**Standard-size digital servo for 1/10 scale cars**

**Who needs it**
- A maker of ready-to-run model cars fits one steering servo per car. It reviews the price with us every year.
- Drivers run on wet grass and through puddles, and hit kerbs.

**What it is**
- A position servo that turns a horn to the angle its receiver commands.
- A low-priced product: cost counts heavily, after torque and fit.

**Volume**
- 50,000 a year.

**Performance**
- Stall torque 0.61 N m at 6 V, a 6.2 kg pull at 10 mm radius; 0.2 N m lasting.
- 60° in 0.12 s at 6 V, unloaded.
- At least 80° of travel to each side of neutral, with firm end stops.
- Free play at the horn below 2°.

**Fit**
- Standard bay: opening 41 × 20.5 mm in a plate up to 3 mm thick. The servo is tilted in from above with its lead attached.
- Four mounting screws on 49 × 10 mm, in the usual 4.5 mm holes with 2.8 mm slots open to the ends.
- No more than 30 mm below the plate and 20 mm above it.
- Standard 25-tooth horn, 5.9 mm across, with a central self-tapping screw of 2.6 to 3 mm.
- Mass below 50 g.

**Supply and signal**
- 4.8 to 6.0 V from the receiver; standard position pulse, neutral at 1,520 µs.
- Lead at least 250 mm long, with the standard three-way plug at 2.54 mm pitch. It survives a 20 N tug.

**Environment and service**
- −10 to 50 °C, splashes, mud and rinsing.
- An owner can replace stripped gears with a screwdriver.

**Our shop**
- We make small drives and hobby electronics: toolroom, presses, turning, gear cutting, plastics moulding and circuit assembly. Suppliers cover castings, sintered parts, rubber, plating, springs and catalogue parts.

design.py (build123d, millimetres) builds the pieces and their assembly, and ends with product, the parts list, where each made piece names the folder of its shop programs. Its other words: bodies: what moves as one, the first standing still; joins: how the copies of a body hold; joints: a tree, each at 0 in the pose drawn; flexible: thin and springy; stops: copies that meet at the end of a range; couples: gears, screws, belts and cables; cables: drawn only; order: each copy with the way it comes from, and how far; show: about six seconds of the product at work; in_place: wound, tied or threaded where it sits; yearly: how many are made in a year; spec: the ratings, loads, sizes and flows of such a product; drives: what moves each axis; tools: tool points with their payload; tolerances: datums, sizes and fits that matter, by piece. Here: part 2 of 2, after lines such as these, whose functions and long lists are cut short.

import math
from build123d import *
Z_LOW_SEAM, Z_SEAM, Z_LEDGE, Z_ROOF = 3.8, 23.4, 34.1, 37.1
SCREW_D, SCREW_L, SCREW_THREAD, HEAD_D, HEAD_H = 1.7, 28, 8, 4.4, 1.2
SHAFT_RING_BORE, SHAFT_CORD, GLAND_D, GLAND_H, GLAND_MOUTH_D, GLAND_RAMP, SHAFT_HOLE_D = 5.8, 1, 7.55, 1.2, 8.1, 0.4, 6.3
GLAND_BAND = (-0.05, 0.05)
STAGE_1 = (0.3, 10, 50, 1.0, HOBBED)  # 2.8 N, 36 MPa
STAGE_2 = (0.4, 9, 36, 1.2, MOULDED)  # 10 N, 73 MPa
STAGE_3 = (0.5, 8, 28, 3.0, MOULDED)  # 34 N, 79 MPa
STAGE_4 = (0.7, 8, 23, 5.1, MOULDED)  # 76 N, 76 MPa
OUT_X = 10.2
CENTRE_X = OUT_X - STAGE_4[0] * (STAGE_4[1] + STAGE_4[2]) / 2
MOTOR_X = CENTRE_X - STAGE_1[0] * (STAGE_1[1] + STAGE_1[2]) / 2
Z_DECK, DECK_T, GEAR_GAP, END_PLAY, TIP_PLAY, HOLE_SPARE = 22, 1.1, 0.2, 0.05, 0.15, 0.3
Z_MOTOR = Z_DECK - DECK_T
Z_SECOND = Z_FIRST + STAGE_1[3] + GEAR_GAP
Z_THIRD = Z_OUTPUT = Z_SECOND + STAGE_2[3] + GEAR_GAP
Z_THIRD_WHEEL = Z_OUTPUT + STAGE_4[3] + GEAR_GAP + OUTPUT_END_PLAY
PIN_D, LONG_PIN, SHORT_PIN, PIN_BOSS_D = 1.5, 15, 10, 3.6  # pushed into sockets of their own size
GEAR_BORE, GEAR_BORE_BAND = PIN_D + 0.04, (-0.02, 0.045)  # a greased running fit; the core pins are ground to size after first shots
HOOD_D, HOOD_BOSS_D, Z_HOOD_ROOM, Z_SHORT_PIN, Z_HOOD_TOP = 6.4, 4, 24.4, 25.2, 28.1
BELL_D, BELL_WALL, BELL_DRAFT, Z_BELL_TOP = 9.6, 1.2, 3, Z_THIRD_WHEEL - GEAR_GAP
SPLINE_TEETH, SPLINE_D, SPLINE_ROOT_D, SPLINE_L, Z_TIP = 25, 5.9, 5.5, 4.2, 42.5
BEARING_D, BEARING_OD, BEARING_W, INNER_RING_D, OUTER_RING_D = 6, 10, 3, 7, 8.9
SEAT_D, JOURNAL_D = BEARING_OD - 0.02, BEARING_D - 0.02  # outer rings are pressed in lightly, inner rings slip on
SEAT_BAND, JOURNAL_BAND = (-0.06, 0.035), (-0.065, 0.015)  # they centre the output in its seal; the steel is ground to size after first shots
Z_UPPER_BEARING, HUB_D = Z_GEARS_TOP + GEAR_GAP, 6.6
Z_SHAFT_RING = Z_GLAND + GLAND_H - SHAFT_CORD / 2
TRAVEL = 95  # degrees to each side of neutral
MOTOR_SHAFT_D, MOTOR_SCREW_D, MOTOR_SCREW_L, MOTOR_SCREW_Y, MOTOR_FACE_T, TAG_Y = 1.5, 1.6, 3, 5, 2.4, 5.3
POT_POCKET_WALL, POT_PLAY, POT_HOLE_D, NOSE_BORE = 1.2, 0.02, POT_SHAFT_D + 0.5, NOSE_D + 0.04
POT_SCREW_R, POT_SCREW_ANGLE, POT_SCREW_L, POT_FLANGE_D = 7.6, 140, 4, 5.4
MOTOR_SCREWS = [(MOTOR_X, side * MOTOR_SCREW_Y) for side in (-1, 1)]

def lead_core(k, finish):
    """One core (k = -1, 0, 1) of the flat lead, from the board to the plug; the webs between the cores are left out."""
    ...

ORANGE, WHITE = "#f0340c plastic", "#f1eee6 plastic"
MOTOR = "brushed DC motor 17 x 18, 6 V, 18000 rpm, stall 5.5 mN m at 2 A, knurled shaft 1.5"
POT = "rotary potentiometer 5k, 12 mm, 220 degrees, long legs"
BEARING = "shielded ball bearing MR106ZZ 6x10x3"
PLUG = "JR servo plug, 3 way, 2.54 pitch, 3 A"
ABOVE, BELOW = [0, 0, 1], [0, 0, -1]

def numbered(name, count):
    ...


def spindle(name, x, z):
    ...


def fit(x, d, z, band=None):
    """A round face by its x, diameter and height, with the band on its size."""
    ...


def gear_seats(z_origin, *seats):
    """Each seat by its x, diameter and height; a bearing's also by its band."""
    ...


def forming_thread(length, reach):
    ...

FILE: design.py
product = {
    "name": "Standard-size digital servo, 6 kg, plastic gears",
    "yearly": 50000,
    "pieces": {
        "Top cover": {"folder": "top_cover", "material": "PA6-GF30", "finish": ORANGE},  # PA66 with 40% glass
        "Middle case": {"folder": "middle_case", "material": "PA6-GF30", "finish": ORANGE},
        "Bottom cover": {"folder": "bottom_cover", "material": "PA6-GF30", "finish": ORANGE},
        "Label": {"folder": "label", "material": "PET", "finish": "#f5483a plastic"},
        "Pinion": {"folder": "pinion", "material": "brass C360", "finish": "brass"},
        # Unfilled acetal, run in grease: nylon would swell into the backlash and the bores.
        "First gear": {"folder": "first_gear", "material": "acetal (POM)", "finish": WHITE},
        "Second gear": {"folder": "second_gear", "material": "acetal (POM)", "finish": WHITE},
        "Third gear": {"folder": "third_gear", "material": "acetal (POM)", "finish": WHITE},
        "Output gear": {"folder": "output_gear", "material": "acetal (POM)", "finish": WHITE},
        "Grommet": {"folder": "grommet", "material": "rubber NBR", "finish": "black rubber"},
        "Seam gasket": {"folder": "seam_gasket", "material": "rubber NBR", "finish": "black rubber"},
        "Board": {"folder": "board", "material": "FR4", "finish": "green plastic"},
        "Motor": {"bought": MOTOR, "material": "steel", "finish": "zinc steel", "grams": 13,
                  "threads": [{"male": False, "d": MOTOR_SCREW_D, "pitch": 0.35, "from": [0, y, 0], "to": [0, y, -MOTOR_FACE_T]} for _, y in MOTOR_SCREWS]},
        "Motor rotor": {"bought": MOTOR, "material": "steel", "finish": "copper", "grams": 5},
        "Motor screw": {"bought": "low pan-head precision screw M1.6 x 3, with locking patch", "material": "steel", "finish": "zinc steel", "grams": 0.07,
                        "threads": [{"male": True, "d": MOTOR_SCREW_D, "pitch": 0.35, "from": [0, 0, 0], "to": [0, 0, -MOTOR_SCREW_L]}]},
        "Long pin": {"bought": "hardened and ground dowel pin 1.5 x 15", "material": "bearing steel 100Cr6", "finish": "steel", "grams": 0.21},
        "Short pin": {"bought": "hardened and ground dowel pin 1.5 x 10", "material": "bearing steel 100Cr6", "finish": "steel", "grams": 0.14},
        "Bearing inner ring": {"bought": BEARING, "material": "bearing steel 100Cr6", "finish": "steel", "grams": 0.23},
        "Bearing outer ring": {"bought": BEARING, "material": "bearing steel 100Cr6", "finish": "steel", "grams": 0.47},
        "Potentiometer": {"bought": POT, "material": "PBT-GF30", "finish": "black plastic", "grams": 1.3},
        "Potentiometer shaft": {"bought": POT, "material": "brass", "finish": "brass", "grams": 0.8},
        "Potentiometer screw": {"bought": "flange-head thread-forming screw 1.7 x 4", "material": "steel", "finish": "zinc steel", "grams": 0.2,
                                "threads": forming_thread(POT_SCREW_L, POT_SCREW_L)},
        "Case screw": {"bought": "wide pan-head thread-forming screw 1.7 x 28, zinc-nickel plated", "material": "steel", "finish": "dark grey zinc steel", "grams": 0.6,
                       "threads": forming_thread(SCREW_THREAD, SCREW_L)},
        "Shaft ring": {"bought": "ORING 5.8x1", "material": "rubber NBR"},
        "Screw ring": {"bought": "ORING 1.5x0.7", "material": "rubber NBR"},
        "Plug": {"bought": PLUG, "material": "PA6", "finish": "black plastic", "grams": 0.25},
        "Plug contact": {"bought": PLUG, "material": "brass", "finish": "brass", "grams": 0.08},
        "Twist tie": {"bought": "foil twist tie, wire core", "material": "PET", "finish": "gold", "grams": 0.1, "flexible": True},
    },
    "bodies": {
        "case": ["Middle case-1"],
        "output": ["Output gear-1", "Bearing outer ring-1", "Bearing inner ring-2", "Potentiometer shaft-1"],
        "third gear": ["Third gear-1"],
        "second gear": ["Second gear-1"],
        "first gear": ["First gear-1"],
        "rotor": ["Motor rotor-1", "Pinion-1"],
    },
    "joins": [
        ["Pinion-1", "Motor rotor-1", "press"],
        ["Bearing outer ring-1", "Output gear-1", "press"],
        ["Bearing outer ring-2", "Top cover-1", "press"],
        ["Potentiometer shaft-1", "Output gear-1", "press"],
        ["Board-1", "Motor-1", "solder"],
        ["Board-1", "Potentiometer-1", "solder"],
        ["Label-1", "Top cover-1", "glue"],  # by its own adhesive back
    ],
    "tolerances": {
        **{name: {"features": [{"at": [0, 0, z], "size": list(GEAR_BORE_BAND)}]} for name, z in (
            ("First gear", STAGE_1[3]), ("Second gear", Z_BELL_TOP - Z_SECOND), ("Third gear", Z_THIRD_WHEEL - Z_THIRD))},
        "Middle case": {"features": gear_seats(
            Z_LOW_SEAM, (MOTOR_X, NOSE_BORE, Z_DECK), (MOTOR_X, PIN_D, Z_SHORT_PIN + PIN_D),
            (CENTRE_X, PIN_D, Z_DECK - DECK_T / 2), (OUT_X, JOURNAL_D, Z_OUTPUT + BEARING_W / 2))},
        "Top cover": {"features": [
            *gear_seats(Z_SEAM, *[(x, PIN_D, Z_UPPER_BEARING + BEARING_W / 2) for x in (MOTOR_X, CENTRE_X)],
                        (OUT_X, SEAT_D, Z_UPPER_BEARING + BEARING_W / 2, SEAT_BAND)),
            fit(OUT_X, GLAND_D, Z_SHAFT_RING - Z_SEAM, GLAND_BAND)]},
        "Output gear": {"features": [
            fit(0, SEAT_D, BEARING_W / 2, SEAT_BAND),
            *[fit(0, JOURNAL_D, z - Z_OUTPUT, JOURNAL_BAND) for z in (Z_UPPER_BEARING + BEARING_W / 2, Z_SHAFT_RING)]]},
    },
    "joints": [
        {**spindle("output", OUT_X, Z_UPPER_BEARING), "range": [-TRAVEL, TRAVEL]},
        spindle("third gear", CENTRE_X, Z_THIRD_WHEEL),
        spindle("second gear", MOTOR_X, Z_BELL_TOP),
        spindle("first gear", CENTRE_X, Z_SECOND),
        spindle("rotor", MOTOR_X, Z_MOTOR),
    ],
    "stops": [{"joint": "output", "at": side * TRAVEL, "between": ["Output gear-1", "Top cover-1"]} for side in (-1, 1)],
    "couples": [
        {"follows": "third gear", "drive": "output", "ratio": -STAGE_4[2] / STAGE_4[1], "between": ["Third gear-1", "Output gear-1"]},
        {"follows": "second gear", "drive": "third gear", "ratio": -STAGE_3[2] / STAGE_3[1], "between": ["Second gear-1", "Third gear-1"]},
        {"follows": "first gear", "drive": "second gear", "ratio": -STAGE_2[2] / STAGE_2[1], "between": ["First gear-1", "Second gear-1"]},
        {"follows": "rotor", "drive": "first gear", "ratio": -STAGE_1[2] / STAGE_1[1], "between": ["Pinion-1", "First gear-1"]},
    ],
    # Through 0.18 ohm of lead, bridge and shunt and 201:1 at 66%, the motor gives 0.55 N m and 60 degrees in 0.14 s on 4.8 V.
    # On 6 V it takes 0.12 s, and the board's limit of 1.67 A holds it to the rated 0.61 N m; a third of that torque is for good.
    "drives": [{"joint": "output", "by": ["Motor-1", "Motor rotor-1"], "rated": 0.2, "peak": 0.61, "speed": 500, "brake": False}],
    "tools": [{"on": "Output gear-1", "at": [OUT_X, 0, Z_TIP], "payload_kg": 6.2}],  # a pull at 10 mm on a horn, not a weight
    # Rail VCC: 4.8 to 6 V from the receiver, 1.7 A peak, by the red and brown cores (26 AWG) to J1; C1 and C4 steady it.
    # Rail +3V3: U2, from VCC, 10 mA, for the controller U1 and the potentiometer.
    # Motor: from the interlocked H-bridge Q1 to Q4 (5 A), which brakes it; the shunt R5 limits it to 1.67 A. Its tags are soldered in at M1.
    # Potentiometer: its three legs are soldered in at RV1, the wiper to U1's converter. Command pulse: the orange core, J1, R6, U1.
    # A servo has no brake, fan or stop button: the receiver's switch cuts VCC.
    "cables": [lead_core(-1, "#5a2a1e plastic"), lead_core(0, "#d01c0c plastic"), lead_core(1, "#f26a1b plastic")],
    "order": [
        {"put": ["Middle case-1"]},
        {"put": ["Potentiometer-1", "Potentiometer shaft-1"], "from": BELOW, "travel": 30},
        {"put": ["Potentiometer screw-1"], "from": BELOW, "travel": 20},
        {"group": "motor unit", "steps": [
            {"put": ["Motor-1", "Motor rotor-1"]},
            {"put": ["Pinion-1"], "from": ABOVE, "travel": 5},
            {"put": ["Board-1"], "from": BELOW, "travel": 5}]},
        {"put": ["@motor unit"], "from": BELOW, "travel": 25},
        {"put": numbered("Motor screw", 2), "from": ABOVE, "travel": 12},  # then the potentiometer's legs are soldered, from below
        {"put": ["Grommet-1"], "from": BELOW, "travel": 8},  # already on the lead, which is soldered to the board
        {"put": ["Long pin-1", "Short pin-1"], "from": ABOVE, "travel": 10},
        {"put": ["First gear-1"], "from": ABOVE, "travel": 15},
        {"put": ["Second gear-1"], "from": ABOVE, "travel": 15},
        {"group": "output unit", "steps": [
            {"put": ["Output gear-1"]},
            {"put": ["Bearing inner ring-1", "Bearing outer ring-1"], "from": BELOW, "travel": 5}]},
        {"put": ["@output unit"], "from": ABOVE, "travel": 12},
        {"put": ["Third gear-1"], "from": ABOVE, "travel": 18},
        {"put": ["Seam gasket-2"], "from": ABOVE, "travel": 22},
        {"group": "top", "steps": [
            {"put": ["Top cover-1"]},
            {"put": ["Shaft ring-1"], "from": BELOW, "travel": 16},
            {"put": ["Bearing inner ring-2", "Bearing outer ring-2"], "from": BELOW, "travel": 15}]},  # pressed by its outer ring
        {"put": ["@top"], "from": ABOVE, "travel": 22},
        {"group": "bottom", "steps": [
            {"put": ["Bottom cover-1"]},
            {"put": ["Seam gasket-1"], "from": ABOVE, "travel": 4}]},
        {"put": ["@bottom"], "from": BELOW, "travel": 8},
        *[step for screw, ring in zip(numbered("Case screw", 4), numbered("Screw ring", 4)) for step in (
            {"group": f"sealed {screw}", "steps": [{"put": [screw]}, {"put": [ring], "from": ABOVE, "travel": 30}]},
            {"put": [f"@sealed {screw}"], "from": BELOW, "travel": 32})],
        {"put": ["Label-1"], "from": ABOVE, "travel": 8},
        {"put": ["Plug-1", *numbered("Plug contact", 3)], "from": ABOVE, "travel": 10},  # it comes crimped to the lead
        {"put": ["Twist tie-1"], "in_place": "tied"},
    ],
    "show": [
        {"move": {"output": 90}, "seconds": 1.2},
        {"move": {"output": -90}, "seconds": 2},
        {"move": {"output": 45}, "seconds": 1.2},
        {"move": {"output": -45}, "seconds": 0.9},
        {"move": {"output": 0}, "seconds": 0.7},
    ],
    "spec": {
        "grams": 45, "size": [None, None, Z_TIP], "volts": 6,
        "loads": [{"joint": "output", "newton_metres": 0.61},
                  {"on": "Output gear-1", "newtons": 61, "way": [0, 1, 0], "at": [OUT_X, 0, Z_TIP - SPLINE_L / 2]}],  # a rod at 10 mm
    },
}
